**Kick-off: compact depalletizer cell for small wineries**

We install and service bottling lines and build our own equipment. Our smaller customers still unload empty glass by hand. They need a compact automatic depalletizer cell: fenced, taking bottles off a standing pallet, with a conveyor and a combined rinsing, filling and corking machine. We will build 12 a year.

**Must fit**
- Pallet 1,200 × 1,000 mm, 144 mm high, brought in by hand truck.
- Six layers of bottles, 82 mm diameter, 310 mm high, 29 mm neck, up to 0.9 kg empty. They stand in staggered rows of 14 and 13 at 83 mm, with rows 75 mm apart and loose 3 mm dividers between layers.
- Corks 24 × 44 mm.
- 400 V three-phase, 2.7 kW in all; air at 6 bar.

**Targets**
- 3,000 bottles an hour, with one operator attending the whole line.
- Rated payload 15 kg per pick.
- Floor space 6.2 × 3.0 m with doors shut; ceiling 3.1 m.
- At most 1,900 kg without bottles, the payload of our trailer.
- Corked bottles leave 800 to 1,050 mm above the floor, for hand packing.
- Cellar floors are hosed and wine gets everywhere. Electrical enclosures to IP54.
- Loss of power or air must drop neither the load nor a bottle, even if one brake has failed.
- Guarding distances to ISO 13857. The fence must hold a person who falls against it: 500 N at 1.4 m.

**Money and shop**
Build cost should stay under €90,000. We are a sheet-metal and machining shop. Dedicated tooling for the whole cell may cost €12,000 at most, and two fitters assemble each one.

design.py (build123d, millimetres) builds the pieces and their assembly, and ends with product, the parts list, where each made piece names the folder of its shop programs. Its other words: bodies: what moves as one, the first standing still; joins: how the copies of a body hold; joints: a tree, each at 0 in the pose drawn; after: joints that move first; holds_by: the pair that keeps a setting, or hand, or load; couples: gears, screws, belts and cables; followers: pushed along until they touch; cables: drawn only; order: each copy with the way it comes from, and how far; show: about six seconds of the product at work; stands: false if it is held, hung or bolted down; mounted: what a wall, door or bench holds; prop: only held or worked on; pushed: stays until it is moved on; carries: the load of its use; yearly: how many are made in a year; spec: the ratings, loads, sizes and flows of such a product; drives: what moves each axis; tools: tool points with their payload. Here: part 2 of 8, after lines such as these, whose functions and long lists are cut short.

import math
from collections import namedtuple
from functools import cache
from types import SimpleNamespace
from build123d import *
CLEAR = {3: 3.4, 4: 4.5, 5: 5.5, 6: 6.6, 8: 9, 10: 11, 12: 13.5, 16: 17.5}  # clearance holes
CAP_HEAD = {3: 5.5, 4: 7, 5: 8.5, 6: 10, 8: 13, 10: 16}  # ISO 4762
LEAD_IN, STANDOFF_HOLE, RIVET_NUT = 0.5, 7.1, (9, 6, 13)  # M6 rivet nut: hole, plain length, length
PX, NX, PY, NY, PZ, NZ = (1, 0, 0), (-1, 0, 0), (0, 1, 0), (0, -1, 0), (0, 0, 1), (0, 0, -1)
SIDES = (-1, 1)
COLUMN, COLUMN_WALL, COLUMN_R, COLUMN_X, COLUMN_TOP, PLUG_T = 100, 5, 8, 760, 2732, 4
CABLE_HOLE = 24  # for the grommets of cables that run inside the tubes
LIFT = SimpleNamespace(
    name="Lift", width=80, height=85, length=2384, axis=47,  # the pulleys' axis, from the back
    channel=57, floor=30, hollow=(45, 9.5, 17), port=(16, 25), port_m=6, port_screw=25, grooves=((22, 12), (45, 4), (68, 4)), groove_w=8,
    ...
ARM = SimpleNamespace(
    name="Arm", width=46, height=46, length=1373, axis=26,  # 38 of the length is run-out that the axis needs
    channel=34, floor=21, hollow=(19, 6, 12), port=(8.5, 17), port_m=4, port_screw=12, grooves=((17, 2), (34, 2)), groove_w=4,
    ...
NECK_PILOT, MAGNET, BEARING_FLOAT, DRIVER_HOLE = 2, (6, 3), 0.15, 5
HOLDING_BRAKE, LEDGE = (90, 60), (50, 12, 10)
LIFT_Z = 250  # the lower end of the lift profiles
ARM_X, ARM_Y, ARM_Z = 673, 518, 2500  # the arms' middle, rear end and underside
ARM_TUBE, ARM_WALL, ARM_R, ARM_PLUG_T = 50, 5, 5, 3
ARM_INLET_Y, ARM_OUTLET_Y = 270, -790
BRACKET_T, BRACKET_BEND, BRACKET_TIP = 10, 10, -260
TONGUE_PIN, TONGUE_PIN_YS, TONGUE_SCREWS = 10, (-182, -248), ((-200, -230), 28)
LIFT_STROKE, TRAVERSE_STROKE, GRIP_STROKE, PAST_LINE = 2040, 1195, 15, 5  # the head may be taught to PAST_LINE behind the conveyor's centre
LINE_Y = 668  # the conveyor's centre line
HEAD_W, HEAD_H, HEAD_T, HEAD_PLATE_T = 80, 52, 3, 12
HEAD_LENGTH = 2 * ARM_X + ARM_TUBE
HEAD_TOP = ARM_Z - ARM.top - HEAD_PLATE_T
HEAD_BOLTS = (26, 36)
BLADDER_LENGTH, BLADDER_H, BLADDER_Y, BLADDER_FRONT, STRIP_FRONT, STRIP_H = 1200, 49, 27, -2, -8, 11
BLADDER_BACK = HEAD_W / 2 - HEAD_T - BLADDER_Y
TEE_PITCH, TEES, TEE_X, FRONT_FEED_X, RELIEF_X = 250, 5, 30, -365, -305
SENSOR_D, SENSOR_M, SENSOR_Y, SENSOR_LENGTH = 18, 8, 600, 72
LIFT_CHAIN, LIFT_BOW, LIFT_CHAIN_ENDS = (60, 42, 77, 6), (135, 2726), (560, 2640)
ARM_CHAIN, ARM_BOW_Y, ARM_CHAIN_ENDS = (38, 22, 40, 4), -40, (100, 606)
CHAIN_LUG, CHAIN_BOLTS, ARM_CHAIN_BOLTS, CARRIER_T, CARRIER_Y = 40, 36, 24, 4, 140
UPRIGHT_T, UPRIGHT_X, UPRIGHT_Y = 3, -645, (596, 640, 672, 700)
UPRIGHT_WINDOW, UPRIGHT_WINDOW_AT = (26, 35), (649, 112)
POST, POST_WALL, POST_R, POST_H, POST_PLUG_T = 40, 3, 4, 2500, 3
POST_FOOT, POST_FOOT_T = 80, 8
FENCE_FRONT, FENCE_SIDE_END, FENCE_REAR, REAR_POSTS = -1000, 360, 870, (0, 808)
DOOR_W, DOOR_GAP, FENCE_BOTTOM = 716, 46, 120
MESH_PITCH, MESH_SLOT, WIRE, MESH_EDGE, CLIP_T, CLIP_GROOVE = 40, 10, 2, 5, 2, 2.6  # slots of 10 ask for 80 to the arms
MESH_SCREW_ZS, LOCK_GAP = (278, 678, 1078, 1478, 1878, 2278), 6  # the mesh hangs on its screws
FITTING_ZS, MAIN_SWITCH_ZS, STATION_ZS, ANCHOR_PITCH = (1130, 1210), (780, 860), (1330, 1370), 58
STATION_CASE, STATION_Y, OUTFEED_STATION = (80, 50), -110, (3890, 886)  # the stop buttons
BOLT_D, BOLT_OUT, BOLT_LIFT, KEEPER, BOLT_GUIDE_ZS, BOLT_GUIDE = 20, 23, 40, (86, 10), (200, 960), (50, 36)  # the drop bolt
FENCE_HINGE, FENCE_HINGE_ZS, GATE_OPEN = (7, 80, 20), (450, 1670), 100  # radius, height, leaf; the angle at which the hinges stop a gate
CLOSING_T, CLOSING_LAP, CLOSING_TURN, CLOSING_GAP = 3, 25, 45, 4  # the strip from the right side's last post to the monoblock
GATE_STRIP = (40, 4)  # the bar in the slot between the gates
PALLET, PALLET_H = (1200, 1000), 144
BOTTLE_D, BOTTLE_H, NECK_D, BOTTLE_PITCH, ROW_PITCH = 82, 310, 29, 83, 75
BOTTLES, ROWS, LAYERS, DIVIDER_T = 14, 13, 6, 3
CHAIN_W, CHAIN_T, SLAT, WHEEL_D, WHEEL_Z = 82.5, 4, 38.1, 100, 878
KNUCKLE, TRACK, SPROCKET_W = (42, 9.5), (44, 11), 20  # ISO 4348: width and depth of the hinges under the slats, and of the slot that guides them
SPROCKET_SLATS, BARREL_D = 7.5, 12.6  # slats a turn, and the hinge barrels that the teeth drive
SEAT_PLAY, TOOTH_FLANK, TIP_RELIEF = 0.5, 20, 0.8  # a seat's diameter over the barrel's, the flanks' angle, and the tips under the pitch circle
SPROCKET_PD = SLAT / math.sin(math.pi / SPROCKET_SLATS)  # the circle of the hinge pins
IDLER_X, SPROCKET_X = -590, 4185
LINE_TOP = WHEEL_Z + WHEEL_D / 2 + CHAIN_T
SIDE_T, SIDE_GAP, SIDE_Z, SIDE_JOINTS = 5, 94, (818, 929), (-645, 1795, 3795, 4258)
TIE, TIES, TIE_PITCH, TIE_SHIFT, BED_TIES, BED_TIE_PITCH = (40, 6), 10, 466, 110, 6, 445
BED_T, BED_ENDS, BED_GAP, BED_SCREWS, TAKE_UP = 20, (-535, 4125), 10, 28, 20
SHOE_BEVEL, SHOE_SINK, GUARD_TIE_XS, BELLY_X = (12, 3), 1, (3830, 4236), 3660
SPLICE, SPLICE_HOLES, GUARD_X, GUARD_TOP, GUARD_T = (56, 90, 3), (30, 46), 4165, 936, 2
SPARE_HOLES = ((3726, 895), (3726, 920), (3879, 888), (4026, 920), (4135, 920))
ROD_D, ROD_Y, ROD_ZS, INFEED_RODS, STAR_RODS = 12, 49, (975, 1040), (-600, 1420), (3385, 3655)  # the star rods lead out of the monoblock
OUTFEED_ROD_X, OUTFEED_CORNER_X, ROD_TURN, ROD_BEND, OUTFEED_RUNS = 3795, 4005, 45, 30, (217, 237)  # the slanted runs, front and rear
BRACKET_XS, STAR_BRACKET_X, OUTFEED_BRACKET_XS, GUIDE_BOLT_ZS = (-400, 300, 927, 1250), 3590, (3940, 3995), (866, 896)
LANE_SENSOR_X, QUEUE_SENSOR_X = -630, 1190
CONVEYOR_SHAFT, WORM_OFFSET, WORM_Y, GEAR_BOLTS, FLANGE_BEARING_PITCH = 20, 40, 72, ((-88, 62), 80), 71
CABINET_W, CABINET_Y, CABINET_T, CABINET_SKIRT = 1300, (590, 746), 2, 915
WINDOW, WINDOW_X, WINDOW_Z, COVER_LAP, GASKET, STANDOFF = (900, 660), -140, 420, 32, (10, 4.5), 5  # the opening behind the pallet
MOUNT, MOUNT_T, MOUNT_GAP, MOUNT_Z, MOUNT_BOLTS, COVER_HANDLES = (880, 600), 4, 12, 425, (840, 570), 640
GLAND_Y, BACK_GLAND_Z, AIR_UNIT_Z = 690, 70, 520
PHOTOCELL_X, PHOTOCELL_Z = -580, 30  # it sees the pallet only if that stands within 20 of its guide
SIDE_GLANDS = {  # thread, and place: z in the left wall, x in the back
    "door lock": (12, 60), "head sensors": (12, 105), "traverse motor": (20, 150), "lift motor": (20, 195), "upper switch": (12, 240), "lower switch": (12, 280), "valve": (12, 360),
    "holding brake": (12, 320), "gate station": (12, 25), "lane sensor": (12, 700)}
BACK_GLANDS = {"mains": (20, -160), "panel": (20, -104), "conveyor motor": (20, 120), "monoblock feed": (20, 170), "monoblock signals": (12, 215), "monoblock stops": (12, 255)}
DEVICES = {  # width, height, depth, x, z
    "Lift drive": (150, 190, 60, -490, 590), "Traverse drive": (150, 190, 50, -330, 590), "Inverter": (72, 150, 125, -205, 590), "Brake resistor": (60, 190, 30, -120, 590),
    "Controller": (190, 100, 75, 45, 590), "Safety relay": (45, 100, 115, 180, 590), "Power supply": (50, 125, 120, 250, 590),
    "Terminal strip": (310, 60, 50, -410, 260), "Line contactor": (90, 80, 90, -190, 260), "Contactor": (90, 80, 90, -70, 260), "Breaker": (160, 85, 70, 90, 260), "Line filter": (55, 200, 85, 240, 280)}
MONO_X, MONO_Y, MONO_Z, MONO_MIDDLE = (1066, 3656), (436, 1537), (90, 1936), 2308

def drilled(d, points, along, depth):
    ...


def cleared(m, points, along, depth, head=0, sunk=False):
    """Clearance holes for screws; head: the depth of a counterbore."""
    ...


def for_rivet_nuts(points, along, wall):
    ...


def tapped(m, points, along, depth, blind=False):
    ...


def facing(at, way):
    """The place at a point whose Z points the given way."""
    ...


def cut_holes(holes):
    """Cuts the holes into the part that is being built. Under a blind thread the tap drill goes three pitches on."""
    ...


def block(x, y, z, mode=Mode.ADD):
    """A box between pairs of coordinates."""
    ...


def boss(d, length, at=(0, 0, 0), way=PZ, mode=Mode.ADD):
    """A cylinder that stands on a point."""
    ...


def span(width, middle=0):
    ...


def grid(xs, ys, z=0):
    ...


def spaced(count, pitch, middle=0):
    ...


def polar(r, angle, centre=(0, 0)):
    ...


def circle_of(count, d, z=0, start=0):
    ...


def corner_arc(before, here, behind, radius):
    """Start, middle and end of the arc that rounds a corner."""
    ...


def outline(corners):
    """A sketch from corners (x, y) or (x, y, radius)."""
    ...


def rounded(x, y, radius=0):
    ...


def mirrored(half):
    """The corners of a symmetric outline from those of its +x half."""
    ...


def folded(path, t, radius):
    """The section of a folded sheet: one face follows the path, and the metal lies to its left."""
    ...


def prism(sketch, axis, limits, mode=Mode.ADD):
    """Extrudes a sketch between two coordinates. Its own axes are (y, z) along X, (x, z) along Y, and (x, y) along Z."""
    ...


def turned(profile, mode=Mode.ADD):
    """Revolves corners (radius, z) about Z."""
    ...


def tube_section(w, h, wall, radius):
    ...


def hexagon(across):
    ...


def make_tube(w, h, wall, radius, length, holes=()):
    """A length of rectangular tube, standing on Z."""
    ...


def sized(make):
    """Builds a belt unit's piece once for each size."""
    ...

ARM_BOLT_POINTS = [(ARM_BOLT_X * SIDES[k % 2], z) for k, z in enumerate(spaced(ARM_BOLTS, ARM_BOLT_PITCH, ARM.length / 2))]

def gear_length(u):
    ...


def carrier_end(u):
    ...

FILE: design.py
@sized
def make_gear_output(u):
    """Output shaft and planet carrier."""
    tip, carrier = NECK_PILOT + u.stub + 5 - u.neck_length, 0.36 * u.gear_body[0]
    with BuildPart() as output:
        turned([(0, tip), (u.gear_shaft / 2, tip), (u.gear_shaft / 2, u.gear_ring + 0.05), (carrier, u.gear_ring + 0.05), (carrier, carrier_end(u)),
                (8.5, carrier_end(u)), (8.5, carrier_end(u) - 15), (0, carrier_end(u) - 15)])
    return output.part


@sized
def make_gear_input(u):
    """Sun shaft with the clamp hub for the motor."""
    hub, end = u.motor_shaft / 2 + 6, gear_length(u) - 6
    with BuildPart() as sun:
        turned([(0, carrier_end(u) - 14.5), (8, carrier_end(u) - 14.5), (8, end - 32), (hub, end - 32), (hub, end), (u.motor_shaft / 2, end), (u.motor_shaft / 2, end - 26), (0, end - 26)])
    return sun.part


def motor_holes(u):
    return cleared(u.motor_m, circle_of(4, u.motor_pcd, u.motor[1], 45), NZ, u.motor[1])


def plug_point(u):
    """Where the hybrid cable leaves the motor's angled plug, toward the belt unit."""
    return 0, u.motor[0] / 2 + 28, u.plug_at - 36


@sized
def make_motor(u):
    """Servo motor: flange, stator housing with relieved corners, encoder cap and angled plug."""
    size, flange, body, cap = u.motor
    half, flat = size / 2 - 2, u.motor_pcd / math.sqrt(8) - CAP_HEAD[u.motor_m] / 2 - 1.5
    with BuildPart() as motor:
        prism(rounded(span(size), span(size), 5), "Z", (0, flange))
        boss(u.motor_pilot - 0.04, 3, way=NZ)
        prism(outline(mirrored([(flat, -half), (flat, -flat), (half, -flat), (half, flat), (flat, flat), (flat, half)])), "Z", (flange, flange + body))
        turned([(0, flange), (half - 3, flange), (half - 3, flange + body + cap, 6), (0, flange + body + cap)])
        boss(24, 30, (0, half, u.plug_at), PY)
        boss(22, 50, plug_point(u))
        turned([(0, -3), (u.motor_shaft / 2 + 0.03, -3), (u.motor_shaft / 2 + 0.03, flange + 10), (0.28 * size, flange + 10), (0.28 * size, flange + 0.7 * body), (0, flange + 0.7 * body)], Mode.SUBTRACT)
        cut_holes(motor_holes(u))
    return motor.part


@sized
def make_rotor(u):
    size, flange, body, _ = u.motor
    with BuildPart() as rotor:
        turned([(0, -30), (u.motor_shaft / 2, -30), (u.motor_shaft / 2, flange + 10.05), (0.27 * size, flange + 10.05), (0.27 * size, flange + 0.7 * body - 0.05), (0, flange + 0.7 * body - 0.05)])
    return rotor.part


BRAKE_HOLES = tapped(LIFT.neck_m, circle_of(4, LIFT.neck_pcd, 0, 45), PZ, 14)
BRAKE_HUB = (LIFT.bearing[0], 42, LIFT.stub + 10)


@cache
def make_holding_brake():
    """The lift's second brake, on the left idler: springs close its teeth at rest, and it holds through the belt, past motor, gearbox and couplings"""
    (d, length), pilot, bore = HOLDING_BRAKE, LIFT.neck_d[0] / 2 - 0.02, BRAKE_HUB[1] / 2 + 0.03
    with BuildPart() as brake:
        turned([(bore, 0), (pilot, 0), (pilot, NECK_PILOT + 1), (d / 2, NECK_PILOT + 1), (d / 2, length, 3), (bore, length)])
        cut_holes(BRAKE_HOLES)
    return brake.part


def cross_length(u):
    between = 2 * (COLUMN_X if u is LIFT else ARM_X) - u.width
    return between - 2 * (u.stub + 7)


@sized
def make_cross_shaft(u):
    with BuildPart() as shaft:
        boss(u.cross_d, cross_length(u))
        boss(u.cross_d - 2 * u.cross_wall, cross_length(u), mode=Mode.SUBTRACT)
    return shaft.part


# Arms and head

LIFT_CARRIAGE = LIFT.length - LIFT.buffer[2] - LIFT.free - LIFT.spacer - LIFT.carriage / 2  # along the unit, as parked
ARM_CARRIAGE = ARM.buffer[2] + ARM.free + PAST_LINE + ARM.clamp + ARM.spacer + ARM.carriage / 2
CARRIAGE_FACE, CARRIAGE_Z, CARRIAGE_Y = -COLUMN / 2 - LIFT.top, LIFT_Z + LIFT_CARRIAGE, ARM_Y - ARM_CARRIAGE
ARM_FACE, ARM_MIDDLE = ARM_X + ARM_TUBE / 2, ARM_Z + ARM_TUBE / 2


def bracket_holes(side):
    """Eight screws into the carriage, four that clamp the arm, and two pins that take its moment: 3.6 kN each in an emergency stop."""
    x, level, inward = side * (ARM_FACE + BRACKET_T), ARM_MIDDLE - CARRIAGE_Z, (-side, 0, 0)
    holes = cleared(LIFT.pad_m, [(side * across, CARRIAGE_FACE - BRACKET_T, z) for across in span(LIFT.pad[0], COLUMN_X) for z in LIFT.pad[1]], PY, BRACKET_T, sunk=True)
    holes += cleared(5, [(x, y, z) for y in TONGUE_SCREWS[0] for z in span(TONGUE_SCREWS[1], level)], inward, BRACKET_T, sunk=True)
    return holes + drilled(TONGUE_PIN, [(x, y, level) for y in TONGUE_PIN_YS], inward, BRACKET_T)


@cache
def make_arm_bracket(side):
    """A plate on the lift carriage, with a tongue folded forward along the arm."""
    low, top, edge = ARM_Z - CARRIAGE_Z, LIFT.carriage / 2, COLUMN_X + LIFT.width / 2
    with BuildPart() as bracket:
        prism(folded([(edge, CARRIAGE_FACE), (ARM_FACE, CARRIAGE_FACE), (ARM_FACE, BRACKET_TIP)], BRACKET_T, BRACKET_BEND), "Z", (-top, top))
        block((ARM_FACE, edge - LIFT.width), (BRACKET_TIP, CARRIAGE_FACE), (-top, low), Mode.SUBTRACT)
        block((ARM_FACE, edge), (BRACKET_TIP, CARRIAGE_FACE - 50), (low + ARM_TUBE, top), Mode.SUBTRACT)
        cut_holes(bracket_holes(1))
        if side < 0:
            mirror(about=Plane.YZ, mode=Mode.REPLACE)
    return bracket.part


ARM_TUBE_HOLES = tapped(4, [(x, ARM_TUBE / 2, z - ARM_PLUG_T) for x, z in ARM_BOLT_POINTS], NY, ARM_WALL)
CARRIER_BOLTS = (CARRIER_Y + 16, CARRIER_Y + 56)
ARM_CHAIN_BOLT, UPRIGHT_CHAIN_Y = [y + 0.3 * CHAIN_LUG for y in ARM_CHAIN_ENDS]


def arm_holes(side):
    """In the axes of the belt unit under it."""
    face, along = -side * ARM_TUBE / 2, lambda y: ARM_Y - ARM_PLUG_T - y
    holes = ARM_TUBE_HOLES + tapped(5, [(face, level, along(y)) for y in TONGUE_SCREWS[0] for level in span(TONGUE_SCREWS[1])], (side, 0, 0), ARM_WALL)
    holes += drilled(TONGUE_PIN, [(face, 0, along(y)) for y in TONGUE_PIN_YS], (side, 0, 0), ARM_WALL)
    if side < 0:
        holes += tapped(5, [(face, 0, along(y)) for y in CARRIER_BOLTS], NX, ARM_WALL)
        holes += drilled(CABLE_HOLE, [(face, 0, along(y)) for y in (ARM_INLET_Y, ARM_OUTLET_Y)], NX, ARM_WALL)
        holes += tapped(4, [(x, -ARM_TUBE / 2, along(ARM_CHAIN_BOLT)) for x in span(ARM_CHAIN_BOLTS)], PY, ARM_WALL)
    return tuple(holes)


def make_arm_tube(side):
    return make_tube(ARM_TUBE, ARM_TUBE, ARM_WALL, ARM_R, ARM.length - 2 * ARM_PLUG_T, arm_holes(side))


HEAD_PLATE_HOLES = cleared(ARM.pad_m, grid(span(ARM.pad[0]), [CARRIAGE_Y + y for y in ARM.pad[1]]), PZ, HEAD_PLATE_T)
HEAD_PLATE_TAPS = tapped(6, grid(span(HEAD_BOLTS[0]), span(HEAD_BOLTS[1], LINE_Y)), PZ, HEAD_PLATE_T) + tapped(SENSOR_M, [(0, SENSOR_Y, 0)], PZ, HEAD_PLATE_T)


@cache
def make_head_plate():
    with BuildPart() as plate:
        prism(rounded(span(ARM_TUBE), (CARRIAGE_Y - ARM.carriage / 2 - 12, LINE_Y + HEAD_W / 2), 5), "Z", (0, HEAD_PLATE_T))
        cut_holes(HEAD_PLATE_HOLES + HEAD_PLATE_TAPS)
    return plate.part


TEE_XS = spaced(TEES, TEE_PITCH, TEE_X)
STRIP_XS = spaced(TEES + 1, TEE_PITCH - 20)
REAR_STEM_XS = (*TEE_XS, RELIEF_X)
HEAD_END_HOLES = cleared(6, [(side * ARM_X + x, y, -HEAD_T) for side in SIDES for x in span(HEAD_BOLTS[0]) for y in span(HEAD_BOLTS[1])], PZ, HEAD_T)
STRIP_HOLES = cleared(5, grid(STRIP_XS, span(2 * BLADDER_Y)), NZ, HEAD_T)
FEED_HOLES = cleared(6, [*grid(REAR_STEM_XS, [BLADDER_Y]), (FRONT_FEED_X, -BLADDER_Y, 0)], NZ, HEAD_T)
UPRIGHT_BOLTS = grid([UPRIGHT_X + 20], span(24))
HEAD_HOLES = HEAD_END_HOLES + STRIP_HOLES + FEED_HOLES + cleared(5, UPRIGHT_BOLTS, NZ, HEAD_T)


@cache
def make_head_channel():
    """Its two walls back the bladders."""
    with BuildPart() as channel:
        prism(folded([(HEAD_W / 2, -HEAD_H), (HEAD_W / 2, 0), (-HEAD_W / 2, 0), (-HEAD_W / 2, -HEAD_H)], HEAD_T, HEAD_T), "X", span(HEAD_LENGTH))
        cut_holes(HEAD_HOLES)
    return channel.part


def bladder_holes(feeds):
    return tapped(5, grid(STRIP_XS, [0]), NZ, 9) + tapped(6, grid(feeds, [0]), NZ, 9)


@cache
def make_bladder_back(feeds):
    """The clamp strip and the bladder's back, which lies on the channel's wall"""
    inner = BLADDER_BACK - 2
    with BuildPart() as back:
        prism(outline([(STRIP_FRONT, 0), (BLADDER_BACK, 0, 3.2), (BLADDER_BACK, -BLADDER_H), (inner, -BLADDER_H), (inner, -STRIP_H), (STRIP_FRONT, -STRIP_H, 1.5)]), "X", span(BLADDER_LENGTH))
        cut_holes(bladder_holes(feeds))
        cut_holes(drilled(3.5, grid(feeds, [0]), NZ, STRIP_H))
    return back.part


@cache
def make_bladder_face(feeds):
    """The flat hose that air swells against the bottles' necks; empty, the pair leaves 10 a side round a neck"""
    inner = BLADDER_BACK - 2
    with BuildPart() as face:
        prism(outline([(inner, -STRIP_H), (inner, -BLADDER_H), (BLADDER_FRONT, -BLADDER_H, 6), (BLADDER_FRONT, -STRIP_H)]), "X", span(BLADDER_LENGTH))
        prism(rounded((BLADDER_FRONT + 1.5, inner - 1.5), (3 - BLADDER_H, -STRIP_H - 1.5), 2), "X", span(BLADDER_LENGTH - 10), Mode.SUBTRACT)
        cut_holes(drilled(4, grid(feeds, [1], -STRIP_H), NZ, 5))
    return face.part


@cache
def make_air_fitting(ways):
    """A push-in tee or elbow for 8 mm tube, with an M6 stem."""
    with BuildPart() as fitting:
        boss(6, 10, way=NZ)
        prism(hexagon(12), "Z", (0, 6))
        boss(10, 25)
        boss(14, 30 if ways == 1 else 48, (-24, 0, 25), PX)
        boss(8, 26 if ways == 1 else 48, (-24, 0, 25), PX, Mode.SUBTRACT)
        boss(3.5, 35, (0, 0, -10), mode=Mode.SUBTRACT)
    return fitting.part


@cache
def make_relief_valve():
    """Both bladders hang on one line, and this blows it off at 1.5 bar."""
    with BuildPart() as valve:
        turned([(1.75, -9), (3, -9), (3, 0), (6, 0), (6, 5), (11, 5), (11, 17, 3), (0, 17), (0, 4), (1.75, 4)])
    return valve.part


@cache
def make_sensor():
    """One end of a light barrier. It hangs by its stem and lock nut, and looks along +X, 10 under the head, for the bottles' necks."""
    r, stem = SENSOR_D / 2, SENSOR_M / 2
    with BuildPart() as sensor:
        turned([(0, -HEAD_PLATE_T), (stem, -HEAD_PLATE_T), (stem, 0), (r - 1, 0), (r - 1, 4), (6, 4), (6, 25), (r, 30), (r, SENSOR_LENGTH - 3), (r - 2, SENSOR_LENGTH), (0, SENSOR_LENGTH)])
        boss(8, 2, (r, 0, HEAD_H + 10), NX, Mode.SUBTRACT)
    return sensor.part


@sized
def make_limit_switch(u):
    """Sits in a groove of the profile and senses the magnet in the carriage"""
    with BuildPart() as switch:
        block((-u.grooves[-1][1], 1.5), span(u.groove_w), span(30))
    return switch.part


@cache
def make_grommet(hole=CABLE_HOLE):
    r = hole / 2
    with BuildPart() as grommet:
        turned([(r - 2.5, -5), (r, -5), (r, 0), (r + 3, 0), (r + 3, 2), (r - 2.5, 2)])
    return grommet.part


def bow(radius, high, legs):
    """The side of a cable chain: two legs that hang from a half circle about the origin."""
    a, b, inner = -radius, radius, radius - high
    return outline([(a, legs[0]), (a + high, legs[0]), (a + high, inner, inner), (b - high, inner, inner), (b - high, legs[1]), (b, legs[1]), (b, radius, radius), (a, radius, radius)])


LIFT_CHAIN_LEGS = [LIFT_CHAIN_ENDS[1] - LIFT_BOW[1]] * 2
ARM_CHAIN_LEGS = [-ARM_CHAIN[2]] * 2


@cache
def make_cable_chain(size, legs):
    """A closed cable chain's bow, toward +Z."""
    w, high, radius, wall = size
    with BuildPart() as chain:
        prism(bow(radius, high, legs), "X", span(w))
        prism(bow(radius - wall, high - 2 * wall, legs), "X", span(w - 2 * wall), Mode.SUBTRACT)
    return chain.part


def chain_end_holes(size, fixed):
    m, points = (5 if size is LIFT_CHAIN else 4), [(x, chain_end_t(size), -chain_end_length(size) / 2) for x in span(CHAIN_BOLTS if size is LIFT_CHAIN else ARM_CHAIN_BOLTS)]
    return cleared(m, points, NY, chain_end_t(size)) if fixed else tapped(m, points, NY, chain_end_t(size))


def chain_end_t(size):
    return 8 if size is LIFT_CHAIN else size[3]


def chain_end_length(size):
    return CHAIN_LUG if size is LIFT_CHAIN else CHAIN_LUG * 0.6


@cache
def make_chain_end(size, fixed):
    """The chain's end bracket: a lug that is screwed down on y = 0, and two cheeks that take the last link; the cables are tied to it."""
    w, high, _, wall = size
    back = chain_end_t(size) if size is LIFT_CHAIN else 0
    with BuildPart() as end:
        block(span(w), (0, chain_end_t(size)), (-chain_end_length(size), 0))
        for side in SIDES:
            block((side * (w / 2 - 2), side * w / 2), (0, back + high), (-10, 0))
        cut_holes(chain_end_holes(size, fixed))
    return end.part


CARRIER_BACK = LIFT_BOW[0] + LIFT_CHAIN[2] + chain_end_t(LIFT_CHAIN) + CARRIER_T
CARRIER_HOLES = cleared(5, [(-ARM_FACE - CARRIER_T, y, ARM_TUBE / 2) for y in CARRIER_BOLTS], PX, CARRIER_T)
CARRIER_HOLES += cleared(5, [(x, CARRIER_BACK, LIFT_CHAIN_ENDS[1] - CHAIN_LUG / 2 - ARM_Z) for x in span(CHAIN_BOLTS, -COLUMN_X)], NY, CARRIER_T)


@cache
def make_chain_carrier():
    """Takes the lift chain's moving end on the left arm."""
    edge, top = -COLUMN_X - LIFT_CHAIN[0] / 2, LIFT_CHAIN_ENDS[1] - ARM_Z
    with BuildPart() as carrier:
        prism(folded([(-ARM_FACE, CARRIER_Y), (-ARM_FACE, CARRIER_BACK), (edge, CARRIER_BACK)], CARRIER_T, 6), "Z", (5, top))
        block((edge, -ARM_FACE - 28), span(20, CARRIER_BACK), (0, top - CHAIN_LUG), Mode.SUBTRACT)
        cut_holes(CARRIER_HOLES)
    return carrier.part


UPRIGHT_H = ARM_Z + ARM_TUBE + 2 * ARM_CHAIN[2] - HEAD_TOP
UPRIGHT_HOLES = cleared(5, [(x, LINE_Y + y, UPRIGHT_T) for x, y, _ in UPRIGHT_BOLTS], NZ, UPRIGHT_T)
UPRIGHT_HOLES += cleared(4, grid(span(ARM_CHAIN_BOLTS, -ARM_X), [UPRIGHT_CHAIN_Y], UPRIGHT_H + UPRIGHT_T), NZ, UPRIGHT_T)


@cache
def make_upright():
    """Stands on the head and takes the arm chain's moving end. The arm passes close by its outer face, so no line runs there."""
    front, first, second, rear = UPRIGHT_Y
    across = (-ARM_X - ARM_CHAIN[0] / 2, UPRIGHT_X + 32)
    with BuildPart() as upright:
        prism(folded([(across[0], UPRIGHT_H), (UPRIGHT_X, UPRIGHT_H), (UPRIGHT_X, 0), (across[1], 0)], UPRIGHT_T, UPRIGHT_T), "Y", (front, rear))
        prism(outline([(first, UPRIGHT_H + 9), (first, UPRIGHT_H - 45, 3), (second, UPRIGHT_H - 45, 3), (second, 62, 3), (rear - 10, 45, 3), (rear - 10, -1), (rear, -1), (rear, UPRIGHT_H + 9)]), "X", across, Mode.SUBTRACT)
        prism(rounded(*map(span, UPRIGHT_WINDOW, UPRIGHT_WINDOW_AT), 4), "X", across, Mode.SUBTRACT)
        cut_holes(UPRIGHT_HOLES)
    return upright.part


# Fence

def fence_holes(foot, face, zs=MESH_SCREW_ZS):
    return tuple(for_rivet_nuts([(face[0] * POST / 2, face[1] * POST / 2, z - foot) for z in zs], (-face[0], -face[1], 0), POST_WALL))


POST_HOLES = {"Fence post": fence_holes(POST_FOOT_T, NY), "Fence corner": fence_holes(POST_FOOT_T, NY) + fence_holes(POST_FOOT_T, PX),
              "Button corner": fence_holes(POST_FOOT_T, NY, MESH_SCREW_ZS + STATION_ZS) + fence_holes(POST_FOOT_T, PX),
              "Panel post": fence_holes(POST_FOOT_T, NY, MESH_SCREW_ZS + FITTING_ZS + MAIN_SWITCH_ZS)}
STILE_HOLES = {"Hinge stile": fence_holes(FENCE_BOTTOM, NY), "Lock stile": fence_holes(FENCE_BOTTOM, NY) + fence_holes(FENCE_BOTTOM, PY, FITTING_ZS)}
RAIL_VENT = tuple(drilled(6.5, [(-POST / 2, 0, 40)], PX, POST_WALL))  # for welding


def make_fence_post(kind):
    return make_tube(POST, POST, POST_WALL, POST_R, POST_H - POST_FOOT_T - POST_PLUG_T, POST_HOLES[kind])


def make_door_stile(kind):
    return make_tube(POST, POST, POST_WALL, POST_R, POST_H - FENCE_BOTTOM - POST_PLUG_T, STILE_HOLES[kind])


def make_door_rail():
    return make_tube(POST, POST, POST_WALL, POST_R, DOOR_W - 2 * POST, RAIL_VENT)


@cache
def make_closing_strip():
    """Welded to the inside of the right side's last post, it shuts the slot to the monoblock's corner post. It slants past the hinges, so door and lower panel open outside the cell"""
    side, back, turn = -POST / 2, POST / 2, math.radians(CLOSING_TURN)
    slant = (MONO_Y[0] - CLOSING_GAP - FENCE_SIDE_END - back) / math.cos(turn)
    with BuildPart() as strip:
        prism(folded([(side, back - CLOSING_LAP), (side, back), polar(slant, 90 + CLOSING_TURN, (side, back))], CLOSING_T, CLOSING_T), "Z", MONO_Z)
    return strip.part


def make_gate_strip():
    """Welded to the left gate's free edge; it leaves 6 to the right gate, and swings out first"""
    return make_bar(*GATE_STRIP, POST_H - FENCE_BOTTOM - POST_PLUG_T)


ANCHOR_HOLES = cleared(10, grid(span(ANCHOR_PITCH), span(ANCHOR_PITCH), POST_FOOT_T), NZ, POST_FOOT_T)  # 500 N at 1.4 m pull 5 kN on each of two M10 anchors


@cache
def make_post_foot():
    with BuildPart() as foot:
        prism(rounded(span(POST_FOOT), span(POST_FOOT), 3), "Z", (0, POST_FOOT_T))
        cut_holes(ANCHOR_HOLES)
    return foot.part


@cache
def make_mesh(between):
    """Welded wire mesh for two posts so far apart; it lies on y = 0, with its upright wires outside."""
    wide = between - 2 * MESH_EDGE
    cells, high = math.ceil(wide / (MESH_SLOT + WIRE)), POST_H - FENCE_BOTTOM - 5
    wires = [Solid.make_cylinder(WIRE / 2, high, Plane((x, -1.4 * WIRE, 0))) for x in spaced(cells + 1, wide / cells)]
    wires += [Solid.make_cylinder(WIRE / 2, wide + WIRE, Plane((-(wide + WIRE) / 2, -WIRE / 2, WIRE + k * MESH_PITCH), z_dir=PX)) for k in range(high // MESH_PITCH + 1)]
    return Compound(wires)


@cache
def make_washer_screw(length):
    """An M6 screw with a wide flange."""
    with BuildPart() as screw:
        turned([(0, -length), (3, -length), (3, 0), (12, 0), (12, 1.5), (5.5, 2), (4, 4.5), (0, 4.5)])
        prism(hexagon(4), "Z", (2, 5), Mode.SUBTRACT)
    return screw.part


@cache
def make_mesh_clip():
    """A saddle clip: its grooves take a crossing of the wires and press it to the post"""
    deep = 1.9 * WIRE
    with BuildPart() as clip:
        prism(rounded(span(30), span(48), 4), "Z", (0.3 - deep, CLIP_T))
        for x in span(2 * MESH_EDGE):
            block(span(CLIP_GROOVE, x), span(48), (-deep, 0), Mode.SUBTRACT)
        block(span(30), span(CLIP_GROOVE, 3 + WIRE / 2), (-deep, WIRE - deep), Mode.SUBTRACT)
        cut_holes(cleared(6, [(0, 0, CLIP_T)], NZ, CLIP_T + deep))
    return clip.part


def hinge_holes(size, moving=True):
    r, high, leaf = size
    if size is FENCE_HINGE:
        return []
    x, zs = r + leaf / 2 + 1, span(0.6 * high)
    return tapped(6, [(-x, r, z) for z in zs], NY, 0.8 * r) if moving else cleared(6, [(x, 0, z) for z in zs], PY, r, head=6)


@cache
def make_hinge_leaf(size, moving):
    """Half a hinge with a built-in stop. Door and post lie behind y = radius, the post toward +x."""
    r, high, leaf = size
    way, thick = -1 if moving else 1, r
    with BuildPart() as half:
        prism(rounded(sorted((way * (r + 0.5), way * (r + leaf))), span(high), 4), "Y", (r - thick, r))
        if size is FENCE_HINGE and not moving:  # a lug, on which the gate's leaf comes to rest
            near, far, slope = r + 0.5, r + 5.5, math.tan(math.radians(GATE_OPEN - 90))
            prism(outline([(near, 3), (near, -near), (near * slope, -near), (far * slope, -far), (r + leaf / 2, -far), (r + leaf / 2, 3)]), "Z", span(high))
        for z in [span(high / 2 - 0.2)] if moving else [(-high / 2, -high / 4), (high / 4, high / 2)]:
            boss(2 * r - 0.2, z[1] - z[0], (0, 0, z[0]))
            block((0, way * (r + 5)), (r - thick, r - 0.4), z)
        boss(r + 0.1 * moving, high, (0, 0, -high / 2), mode=Mode.SUBTRACT if moving else Mode.ADD)
        cut_holes(hinge_holes(size, moving))
    return half.part


def lug_holes(pitch, thick, m=6):
    return cleared(m, grid([0], span(pitch), thick), NZ, thick)


FITTING_PITCH = FITTING_ZS[1] - FITTING_ZS[0]


@cache
def make_door_switch():
    """The guard lock or its actuator, on the inside of a gate; it reaches toward the other gate"""
    with BuildPart() as switch:
        prism(rounded(span(40), span(FITTING_PITCH + 24), 4), "Z", (0, 6))
        prism(rounded(((LOCK_GAP - POST - DOOR_GAP) / 2, POST / 2), span(FITTING_PITCH - 20), 4), "Z", (0, 25))
        cut_holes(lug_holes(FITTING_PITCH, 6))
    return switch.part


@cache
def make_bolt_guide():
    """Welded to the inside of the right gate's stile"""
    (high, wide), edge = BOLT_GUIDE, BOLT_D / 2 + 4
    with BuildPart() as guide:
        prism(outline(mirrored([(wide / 2, -BOLT_OUT), (wide / 2, 5 - BOLT_OUT), (edge, 5 - BOLT_OUT), (edge, edge, edge - 1)])), "Z", span(high))
        boss(BOLT_D + 0.4, high, (0, 0, -high / 2), mode=Mode.SUBTRACT)
    return guide.part


@cache
def make_drop_bolt():
    """It pins the right gate to the floor. Its handle ends under the left gate's lock, so it lifts only once that gate is open"""
    (low, _), half = BOLT_GUIDE_ZS, BOLT_GUIDE[0] / 2
    tip, reach = FITTING_ZS[0] + 7, -POST / 2 - 0.75 * DOOR_GAP
    knee = tip - BOLT_LIFT - BOLT_D
    with BuildPart() as bolt:
        boss(BOLT_D, knee + BOLT_D / 2, (0, 0, 1))
        prism(outline([(0, knee - 5), (0, knee + 5), (reach + 5, knee + 5, 3), (reach + 5, tip), (reach - 5, tip), (reach - 5, knee - 5, 8)]), "Y", span(8))
        for z in (low + half, low - half - BOLT_LIFT - 6):
            boss(BOLT_D + 6, 6, (0, 0, z))
    return bolt.part


@cache
def make_bolt_socket():
    """Anchored to the floor; a flat cone that a pallet truck rolls over"""
    r, (wide, high) = BOLT_D / 2 + 1, KEEPER
    with BuildPart() as socket:
        turned([(r, 0), (wide / 2, 0), (wide / 2, 2), (r + 6, high), (r + 1, high), (r, high - 1)])
        cut_holes(cleared(6, circle_of(2, wide / 2, high), NZ, high, head=7))
    return socket.part

STATION_HOLES = lug_holes(STATION_ZS[1] - STATION_ZS[0], 6)


@cache
def make_stop_station(reset):
    """An emergency stop in a case that hangs from a lug. The one by the gates, which looks along the space before the pallet, has the reset button too"""
    (size, deep), buttons = STATION_CASE, (40, 28) if reset else (40,)
    with BuildPart() as station:
        block(span(30), (STATION_Y, 32), (0, 6))
        prism(rounded(span(size), (STATION_Y - (len(buttons) - 0.5) * size, STATION_Y + size / 2), 8), "Z", (0, deep))
        for k, d in enumerate(buttons):
            boss(22, 12, (0, STATION_Y - k * size, deep))
            boss(d, 12, (0, STATION_Y - k * size, deep + 12))
        cut_holes(STATION_HOLES)
    return station.part


@cache
def make_operator_panel():
    """Touch screen, emergency stop and start button in one case, outside the rear fence"""
    with BuildPart() as panel:
        block(span(40), (-FITTING_PITCH / 2 - 15, FITTING_PITCH / 2 + 40), (0, 6))
        prism(rounded(span(240), span(220, FITTING_PITCH / 2 + 130), 10), "Z", (0, 70))
        block(span(190), span(115, FITTING_PITCH / 2 + 165), (68, 70), Mode.SUBTRACT)
        for x, d in ((70, 40), (-70, 30)):
            boss(22, 14, (x, FITTING_PITCH / 2 + 62, 70))
            boss(d, 12, (x, FITTING_PITCH / 2 + 62, 84))
        cut_holes(lug_holes(FITTING_PITCH, 6))
    return panel.part


@cache
def make_main_switch():
    """In a case of its own, with two glands and a lockable handle, outside the rear fence"""
    low = FITTING_PITCH / 2 + 20
    with BuildPart() as switch:
        block(span(40), (-FITTING_PITCH / 2 - 15, low + 20), (0, 6))
        prism(rounded(span(110), (low, low + 140), 8), "Z", (0, 75))
        for x in span(76):
            boss(24, 22, (x, low, 40), NY)
        boss(60, 6, (0, low + 70, 75))
        block(span(12), span(56, low + 70), (75, 100))
        cut_holes(lug_holes(FITTING_PITCH, 6))
    return switch.part


# The load

@cache
def make_pallet():
    x, y = span(PALLET[0]), span(PALLET[1])
    with BuildPart() as pallet:
        block(x, y, (0, PALLET_H))
        for side in SIDES:
            block((side * 72, side * 455), y, (0, PALLET_H - 44), Mode.SUBTRACT)
    return pallet.part


@cache
def make_divider():
    with BuildPart() as divider:
        block(span(PALLET[0]), span(PALLET[1]), (0, DIVIDER_T))
    return divider.part


@cache
def make_bottle_layer():
    r, neck = BOTTLE_D / 2, NECK_D / 2
    with BuildPart() as bottle:
        for radius, z in ((r, 0), (r, 185), (0.78 * r, 216), (neck + 1, 240), (neck, BOTTLE_H)):
            with BuildSketch(Plane.XY.offset(z)):
                RegularPolygon(radius, 12)
        loft(ruled=True)
    return Compound([bottle.part.solid().moved(Pos(x, y)) for k, y in enumerate(spaced(ROWS, ROW_PITCH)) for x in spaced(BOTTLES - k % 2, BOTTLE_PITCH)])


# Conveyor. The side plates lie in X and Z, from y = 0 to their thickness.

BED_XS = span((BED_ENDS[1] - BED_ENDS[0]) / 2, sum(BED_ENDS) / 2)
UPPER_TIE_XS = [x for middle in BED_XS for x in spaced(BED_TIES, BED_TIE_PITCH, middle)]
LOWER_TIE_XS = spaced(TIES, TIE_PITCH, sum(BED_ENDS) / 2 + TIE_SHIFT)
STAND_XS, PAD_XS = LOWER_TIE_XS[:2], LOWER_TIE_XS[3:8:2]
BED_LENGTH, BED_Z = BED_XS[1] - BED_XS[0] - BED_GAP, LINE_TOP - CHAIN_T - BED_T
SPLICE_Z, LOWER_TIE_Z, SHOE_T = sum(SIDE_Z) / 2, SIDE_Z[0] - TIE[1], WHEEL_Z - WHEEL_D / 2 - CHAIN_T - SIDE_Z[0]


def side_holes(section, rear=False):
    across = lambda points: [(x, 0, z) for x, z in points]
    start, end = SIDE_JOINTS[section:section + 2]
    taps = [(x, z) for joint in SIDE_JOINTS[1:3] for x in span(SPLICE_HOLES[0], joint) for z in span(SPLICE_HOLES[1], SPLICE_Z)]
    taps += [(x, z) for x in (*BRACKET_XS, STAR_BRACKET_X, OUTFEED_BRACKET_XS[rear], *((LANE_SENSOR_X, QUEUE_SENSOR_X) if section == 0 else ())) for z in GUIDE_BOLT_ZS]
    holes = tapped(5, across([p for p in taps if start < p[0] < end]), PY, SIDE_T)
    holes += drilled(6, across([p for p in SPARE_HOLES if start < p[0] < end and not rear]), PY, SIDE_T)
    if section == 2 and rear:
        holes += tapped(6, across([(OUTFEED_STATION[0], OUTFEED_STATION[1] + h.at[1]) for h in STATION_HOLES]), PY, SIDE_T)
        holes += drilled(30, across([(SPROCKET_X, WHEEL_Z)]), PY, SIDE_T)
        holes += tapped(5, across([(SPROCKET_X + x, z) for x in GEAR_BOLTS[0] for z in span(GEAR_BOLTS[1], WHEEL_Z)]), PY, SIDE_T)
    elif section == 2:
        holes += cleared(5, across([(x, WHEEL_Z) for x in span(FLANGE_BEARING_PITCH, SPROCKET_X)]), PY, SIDE_T)
    return holes


@cache
def make_conveyor_side(section, rear=False):
    (start, end), (low, high) = SIDE_JOINTS[section:section + 2], SIDE_Z
    top = [(end, GUARD_TOP, 3), (GUARD_X, GUARD_TOP), (GUARD_X, high)] if section == 2 else [(end, high)]
    with BuildPart() as side:
        prism(outline([(start, low), (end, low), *top, (start, high)]), "Y", (0, SIDE_T))
        if section == 0:  # the idler is drawn back in this slot to take up the chain
            prism(rounded((IDLER_X - TAKE_UP - CLEAR[8] / 2, IDLER_X + CLEAR[8] / 2), span(CLEAR[8], WHEEL_Z), CLEAR[8] / 2), "Y", (0, SIDE_T), Mode.SUBTRACT)
        cut_holes(side_holes(section, rear))
    return side.part


STAND_HOLES = cleared(5, [(0, 0, TIE[1])], NZ, TIE[1], sunk=True)


def tie_holes(upper):
    return tapped(5, grid([0], span(BED_SCREWS), TIE[1]), NZ, TIE[1]) + ([] if upper else STAND_HOLES)


@cache
def make_tie(upper):
    """The upper ties lie between the side plates and carry the bed; the lower ones lie under them and carry the return shoes."""
    with BuildPart() as tie:
        block(span(TIE[0]), span(SIDE_GAP + (0 if upper else SIDE_T)), (0, TIE[1]))
        cut_holes(tie_holes(upper))
    return tie.part


SHOE_SECTION = mirrored([(TIE[0] / 2, 0), (TIE[0] / 2, SHOE_T - SHOE_BEVEL[1]), (TIE[0] / 2 - SHOE_BEVEL[0], SHOE_T)])
SHOE_HOLES = [h._replace(sink=h.sink + 2 * SHOE_SINK) for h in cleared(5, grid([0], span(BED_SCREWS), SHOE_T), NZ, SHOE_T, sunk=True)]


@cache
def make_return_shoe():
    """The slats' faces slide on it, clear of its screws"""
    with BuildPart() as shoe:
        prism(outline(SHOE_SECTION), "Y", span(SIDE_GAP - 4))
        cut_holes(SHOE_HOLES)
    return shoe.part


BED_FLOOR = BED_T - TRACK[1]
BED_SECTION = mirrored([(SIDE_GAP / 2 - 0.5, 0), (SIDE_GAP / 2 - 0.5, BED_T), (TRACK[0] / 2, BED_T), (TRACK[0] / 2, BED_FLOOR)])
BED_HOLES = cleared(5, grid(spaced(BED_TIES, BED_TIE_PITCH)[:1], span(BED_SCREWS), BED_FLOOR), NZ, BED_FLOOR, sunk=True)


@cache
def make_bed():
    """A stock chain track, whose slot guides the hinges. It is screwed down at its upstream end only, and is free to grow with heat."""
    with BuildPart() as bed:
        prism(outline(BED_SECTION), "X", span(BED_LENGTH))
        cut_holes(BED_HOLES)
    return bed.part


SPLICE_SCREW_HOLES = cleared(5, grid(span(SPLICE_HOLES[0]), span(SPLICE_HOLES[1]), SPLICE[2]), NZ, SPLICE[2])


@cache
def make_splice():
    with BuildPart() as splice:
        prism(rounded(span(SPLICE[0]), span(SPLICE[1]), 3), "Z", (0, SPLICE[2]))
        cut_holes(SPLICE_SCREW_HOLES)
    return splice.part


@cache
def make_end_guard():
    """The chain runs in under it with 4 to spare, which takes no finger."""
    end = SIDE_JOINTS[-1]
    with BuildPart() as guard:
        prism(folded([(GUARD_X, GUARD_TOP), (end, GUARD_TOP), (end, LOWER_TIE_Z)], GUARD_T, 3), "Y", span(SIDE_GAP + 2 * SIDE_T))
    return guard.part


BELLY_HOLES = cleared(5, grid(GUARD_TIE_XS, span(BED_SCREWS)), PZ, GUARD_T)


@cache
def make_belly_plate():
    """It shuts the sprocket and the return strand in from below"""
    with BuildPart() as plate:
        prism(rounded((BELLY_X, SIDE_JOINTS[-1]), span(SIDE_GAP + SIDE_T), 3), "Z", (0, GUARD_T))
        cut_holes(BELLY_HOLES)
    return plate.part


SPROCKET_SEATS = round(2 * SPROCKET_SLATS)
HINGES_IN_MESH = [(-x, z) for x, z, _ in circle_of(SPROCKET_SEATS, SPROCKET_PD)[1::2] if x < 0]


@cache
def make_slat_chain():
    """The closed chain, with the gaps between its slats and the hinge barrels that lie in the sprocket's seats."""
    r, length = WHEEL_D / 2, SPROCKET_X - IDLER_X
    gaps = [c for k in range(1, int(length / SLAT)) for c in ((k * SLAT - 1, r + CHAIN_T), (k * SLAT - 1, r + 2), (k * SLAT + 1, r + 2), (k * SLAT + 1, r + CHAIN_T))]
    far = r + CHAIN_T
    with BuildPart() as chain:
        prism(outline([(-far, far, far), *gaps, (length + far, far, far), (length + far, -far, far), (-far, -far, far)]), "Y", span(CHAIN_W))
        inside, ribs = [rounded((-radius, length + radius), (-radius, radius), radius) for radius in (r, r - KNUCKLE[1])]
        prism(ribs, "Y", span(CHAIN_W), Mode.SUBTRACT)
        for lane in (span(SPROCKET_W + 2), *[(side * KNUCKLE[0] / 2, side * CHAIN_W / 2) for side in SIDES]):
            prism(inside, "Y", lane, Mode.SUBTRACT)
        for x, z in HINGES_IN_MESH:
            boss(BARREL_D, SPROCKET_W + 2, (length + x, -SPROCKET_W / 2 - 1, z), PY)
    return chain.part


AXLE_PROFILE = [(0, -SIDE_GAP / 2), (9.5, -SIDE_GAP / 2), (10, LEAD_IN - SIDE_GAP / 2), (10, SIDE_GAP / 2 - LEAD_IN), (9.5, SIDE_GAP / 2), (0, SIDE_GAP / 2)]
AXLE_HOLES = [h for side in SIDES for h in tapped(8, [(0, 0, side * SIDE_GAP / 2)], (0, 0, -side), 18, blind=True)]


@cache
def make_idler_wheel():
    """The slats lie on its rims, and the hinges in its groove."""
    r, end, groove = WHEEL_D / 2, SIDE_GAP / 2 - 0.5, TRACK[0] / 2
    half = [(CONVEYOR_SHAFT / 2 + 0.1, end), (18, end), (18, 36), (r, 36), (r, groove), (r - TRACK[1], groove)]
    with BuildPart() as wheel:
        turned([*half, *[(radius, -z) for radius, z in reversed(half)]])
    return wheel.part


@cache
def make_idler_axle():
    with BuildPart() as axle:
        turned(AXLE_PROFILE)
        cut_holes(AXLE_HOLES)
    return axle.part


@cache
def make_sprocket():
    """Double-cut, for ISO 4348 chain: it has a seat at every half pitch, so the hinges take every second one, and the others on the next turn"""
    pins, seat, flank = SPROCKET_PD / 2, (BARREL_D + SEAT_PLAY) / 2, math.radians(TOOTH_FLANK)
    apex = (pins - BARREL_D / 2 + seat - seat / math.sin(flank), 0)
    gap = outline([(*apex, seat), *[polar(SLAT, side * TOOTH_FLANK, apex) for side in SIDES]])
    with BuildPart() as sprocket:
        Cylinder(pins - TIP_RELIEF, SPROCKET_W)
        for turn in PolarLocations(0, SPROCKET_SEATS).locations:
            prism(turn * gap, "Z", span(SPROCKET_W), Mode.SUBTRACT)
        boss(60, 40, (0, 0, -20))
        boss(CONVEYOR_SHAFT, 40, (0, 0, -20), mode=Mode.SUBTRACT)
        block(span(6), (0, CONVEYOR_SHAFT / 2 + 2.8), span(40), Mode.SUBTRACT)
    return sprocket.part


FLANGE_BEARING_HOLES = tapped(5, grid(span(FLANGE_BEARING_PITCH), [0]), PZ, 10)


@cache
def make_flange_bearing():
    with BuildPart() as housing:
        prism(outline([(-57, 0, 8), (0, -31, 26), (57, 0, 8), (0, 31, 26)]), "Z", (0, 10))
        boss(50, 17)
        boss(30.06, 17, mode=Mode.SUBTRACT)
        cut_holes(FLANGE_BEARING_HOLES)
    return housing.part


# The conveyor's worm gear motor: on the rear side plate, Z along its output shaft, Y up
WORM_FLANGE_HOLES = cleared(5, grid([-x for x in GEAR_BOLTS[0]], span(GEAR_BOLTS[1]), 7), NZ, 7)
WORM_FOOT = -62


@cache
def make_worm_case():
    with BuildPart() as case:
        prism(rounded((-GEAR_BOLTS[0][1] - 9, 9 - GEAR_BOLTS[0][0]), span(GEAR_BOLTS[1] + 20), 8), "Z", (0, 7))
        boss(80, WORM_Y)
        prism(rounded((-46, WORM_OFFSET), span(96), 10), "Z", span(70, WORM_Y))
        for z in span(62, WORM_Y):
            prism(rounded((-50, WORM_OFFSET + 20), span(100), 6), "Z", span(8, z))
        boss(66, 50 - WORM_FOOT, (WORM_OFFSET, WORM_FOOT, WORM_Y), PY)
        boss(110, 8, (WORM_OFFSET, WORM_FOOT, WORM_Y), PY)
        boss(46, 3, (WORM_OFFSET, 47, WORM_Y), PY, Mode.SUBTRACT)
        boss(CONVEYOR_SHAFT + 0.06, WORM_Y + 30, mode=Mode.SUBTRACT)
        cut_holes(WORM_FLANGE_HOLES)
    return case.part


@cache
def make_induction_motor(d, length):
    """Ribbed frame, fan cowl and terminal box."""
    r = d / 2
    with BuildPart() as motor:
        boss(0.88 * d, 10)
        prism(outline([polar(radius, 15 * (k + part)) for k in range(24) for radius, part in ((r - 4, -0.15), (r - 4, 0.15), (r - 13, 0.25), (r - 13, 0.75))]), "Z", (10, 0.68 * length))
        turned([(0, 0.68 * length), (r, 0.68 * length), (r, length, 14), (0, length)])
        prism(rounded((0.5 * r, r + 38), span(72), 6), "Z", (25, 100))
    return motor.part


@cache
def make_worm_output():
    """Output shaft with its key."""
    middle = -SIDE_T - SIDE_GAP / 2
    with BuildPart() as shaft:
        boss(CONVEYOR_SHAFT, WORM_Y + 30 + SIDE_T + SIDE_GAP - 2, (0, 0, 2 - SIDE_T - SIDE_GAP))
        block(span(6), (0, CONVEYOR_SHAFT / 2 + 2.5), span(32, middle))
    return shaft.part


GUIDE_HOLES = cleared(5, [(0, 11, z) for z in GUIDE_BOLT_ZS], NY, 11)


def knob_holes(flare):
    return tapped(8, [(0, 26 + flare, ROD_ZS[1] + 18)], NZ, 16)


@cache
def make_guide_bracket(flare):
    """A moulded bracket with a clamp for two rods, the upper one flare further out; it lies on the side plate at y = 0, and its top sheds a bottle into the lane."""
    rod_y, top, (low, high) = ROD_Y - SIDE_GAP / 2 - SIDE_T, knob_holes(flare)[0].at[2], ROD_ZS
    with BuildPart() as bracket:
        prism(outline([(0, 852), (20, 852, 5), (22, 925), (42, 965), (42 + flare, top, 6), (rod_y + flare + 8, top), (rod_y + flare - 3, high + 7), (rod_y + flare - 3, high - 10),
                       (rod_y - 3.5, low + 10), (rod_y - 3, low - 14), (8, 945), (0, SIDE_Z[1])]), "X", span(46))
        prism(rounded(span(16), (GUIDE_BOLT_ZS[0] - 9, GUIDE_BOLT_ZS[1] + 9), 7), "Y", (11, 30), Mode.SUBTRACT)
        for y, z in ((rod_y, low), (rod_y + flare, high)):
            boss(ROD_D, 46, (-23, y, z), PX, Mode.SUBTRACT)
        boss(12, 30, (0, 42, 1000), PY)
        cut_holes(GUIDE_HOLES + knob_holes(flare))
    return bracket.part


@cache
def make_line_sensor(along):
    """A sensor for glass on its bracket, which lies on the rear side plate. One looks along the lane, low enough to see a fallen bottle; the other across it"""
    middle, z = -SIDE_GAP / 2 - SIDE_T, ROD_ZS[0] if along else sum(ROD_ZS) / 2
    head = [(middle - 15, z + 20), (middle - 15, z - 20), (0, z - 20)] if along else [(12, z + 20), (12, 950), (0, SIDE_Z[1])]
    with BuildPart() as sensor:
        prism(outline([(0, 852), (11, 852), (11, 915), (36, 950), (36, z + 20, 4), *head]), "X", span(22))
        boss(12, 2, *(((11, middle, z), NX) if along else ((0, 12, z), PY)), Mode.SUBTRACT)
        cut_holes(GUIDE_HOLES)
    return sensor.part


@cache
def make_star_knob(d, m, stem):
    with BuildPart() as knob:
        boss(m, stem, way=NZ)
        boss(0.4 * d, 0.44 * d)
        prism(outline([(*polar(d * (0.6 if k % 2 else 0.34), 36 * k), 0.12 * d) for k in range(10)]), "Z", (0.44 * d, 0.72 * d))
    return knob.part


@cache
def make_straight_rod(ends):
    with BuildPart() as rod:
        boss(ROD_D, ends[1] - ends[0], way=PX)
    return rod.part


@cache
def make_bent_rod(corners, point=0):
    """Corners are (x, y, z, bend radius); point: the chamfer on both ends."""
    points = [Vector(c[:3]) for c in corners]
    with BuildPart() as rod:
        with BuildLine() as path:
            last = points[0]
            for before, here, behind, corner in zip(points, points[1:], points[2:], corners[1:]):
                start, middle, end = corner_arc(before, here, behind, corner[3])
                if (start - last).length > 1e-3:
                    Line(last, start)
                ThreePointArc(start, middle, end)
                last = end
            Line(last, points[-1])
        with BuildSketch(Plane(points[0], z_dir=points[1] - points[0])):
            Circle(ROD_D / 2)
        sweep(path=path.wire())
        if point:
            chamfer(rod.faces().filter_by(GeomType.PLANE).edges(), point)
    return rod.part


def outfeed_rod_corners(side):
    """They turn the bottles off the chain toward the front. The rear one bends so much later that the lane keeps its width."""
    y, corner = side * ROD_Y, OUTFEED_CORNER_X - OUTFEED_ROD_X + (side + 1) * ROD_Y * math.tan(math.radians(ROD_TURN / 2))
    return (0, y, 0), (corner, y, 0, ROD_BEND), (*polar(OUTFEED_RUNS[side > 0], -ROD_TURN, (corner, y)), 0)


# Cabinet

CABINET_H, COVER = LOWER_TIE_Z, [size + 2 * COVER_LAP for size in WINDOW]
COVER_GAP = STANDOFF - CABINET_T  # the standoffs stop the cover when its gasket is squeezed by a third
COVER_BOLTS = grid(spaced(4, (COVER[0] - 20) / 3), span(COVER[1] - 20), CABINET_T) + grid(span(COVER[0] - 20), [0], CABINET_T)
GLAND_PLACES = {name: facing((-CABINET_W / 2, GLAND_Y, z), NX) for name, (_, z) in SIDE_GLANDS.items()} | {name: facing((x, CABINET_Y[1], BACK_GLAND_Z), PY) for name, (_, x) in BACK_GLANDS.items()}
COVER_STANDOFF_HOLES = drilled(STANDOFF_HOLE, [(WINDOW_X + x, CABINET_Y[0], WINDOW_Z + z) for x, z, _ in COVER_BOLTS], PY, CABINET_T)
AIR_UNIT_HOLES = drilled(STANDOFF_HOLE, [(CABINET_T - CABINET_W / 2, GLAND_Y, z) for z in span(FITTING_PITCH + 60, AIR_UNIT_Z)], NX, CABINET_T)
CABINET_HOLES = [h for name, (d, _) in SIDE_GLANDS.items() for h in drilled(d, [GLAND_PLACES[name].position], PX, CABINET_T)] + drilled(12, [(PHOTOCELL_X, CABINET_Y[0], PHOTOCELL_Z)], PY, CABINET_T)


@cache
def make_cabinet():
    """Front and ends. It is shut all round: 2.5 m2 of wall shed its 180 W at 13 K."""
    x, (front, rear) = CABINET_W / 2, CABINET_Y
    with BuildPart() as cabinet:
        prism(folded([(-x, rear), (-x, front), (x, front), (x, rear)], CABINET_T, CABINET_T), "Z", (0, CABINET_SKIRT))
        block((-x, x), (LINE_Y - SIDE_GAP / 2 - 8, rear), (CABINET_H, CABINET_SKIRT), Mode.SUBTRACT)
        prism(rounded(span(WINDOW[0], WINDOW_X), span(WINDOW[1], WINDOW_Z), 10), "Y", (front, front + CABINET_T), Mode.SUBTRACT)
        cut_holes(CABINET_HOLES + COVER_STANDOFF_HOLES + AIR_UNIT_HOLES)
    return cabinet.part


@cache
def make_cabinet_back():
    """Floor, back and roof, with holes for two floor anchors, the conveyor's screws and the glands."""
    x, front, rear = CABINET_W / 2 - CABINET_T, CABINET_Y[0] + CABINET_T, CABINET_Y[1]
    with BuildPart() as back:
        prism(folded([(front, 0), (rear, 0), (rear, CABINET_H), (front, CABINET_H)], CABINET_T, CABINET_T), "X", (-x, x))
        for side in SIDES:
            prism(outline([(side * x, front), (side * x, front + 3), (side * (x - 3), front)]), "Z", (0, CABINET_H), Mode.SUBTRACT)
        cut_holes(cleared(10, grid(span(WINDOW[0] - 100, WINDOW_X), [LINE_Y - 30]), PZ, CABINET_T) + cleared(5, grid(STAND_XS, [LINE_Y], CABINET_H), NZ, CABINET_T))
        cut_holes([h for name, (d, _) in BACK_GLANDS.items() for h in drilled(d, [GLAND_PLACES[name].position], NY, CABINET_T)])
    return back.part


CABINET_COVER_HOLES = cleared(5, COVER_BOLTS, NZ, CABINET_T)


@cache
def make_cabinet_cover():
    """It comes off toward the gates once the pallet is out"""
    with BuildPart() as cover:
        prism(rounded(span(COVER[0]), span(COVER[1]), 5), "Z", (0, CABINET_T))
        cut_holes(CABINET_COVER_HOLES)
    return cover.part


@cache
def make_cover_handle():
    with BuildPart() as handle:
        prism(folded([(-55, 0), (-55, 30), (55, 30), (55, 0)], 5, 8), "X", span(14))
    return handle.part


@cache
def make_gasket():
    """At its free thickness, between the window and the screws"""
    with BuildPart() as gasket:
        prism(tube_section(*[size + 2 * GASKET[0] + 6 for size in WINDOW], GASKET[0], GASKET[0] + 13), "Z", (-GASKET[1], 0))
    return gasket.part


def device_holes(name):
    return lug_holes(DEVICES[name][1] + 14, 3, 4)


MOUNT_HOLES = [h for name, (_, high, _, x, z) in DEVICES.items() for h in tapped(4, grid([x - WINDOW_X], span(high + 14, z - MOUNT_Z), MOUNT_T), NZ, MOUNT_T)]
MOUNT_SCREW_HOLES = cleared(6, grid(*map(span, MOUNT_BOLTS), MOUNT_T), NZ, MOUNT_T)
MOUNT_BAR = (30, MOUNT[1], MOUNT_GAP, tuple(tapped(6, grid([0], span(MOUNT_BOLTS[1]), MOUNT_GAP), NZ, MOUNT_GAP)))


@cache
def make_mounting_plate():
    """It is wired on the bench and goes in through the window"""
    with BuildPart() as plate:
        prism(rounded(span(MOUNT[0]), span(MOUNT[1]), 5), "Z", (0, MOUNT_T))
        cut_holes(MOUNT_HOLES + MOUNT_SCREW_HOLES)
    return plate.part


@cache
def make_bar(x, y, z, holes=()):
    """A piece of flat bar, standing on Z."""
    with BuildPart() as bar:
        block(span(x), span(y), (0, z))
        cut_holes(holes)
    return bar.part
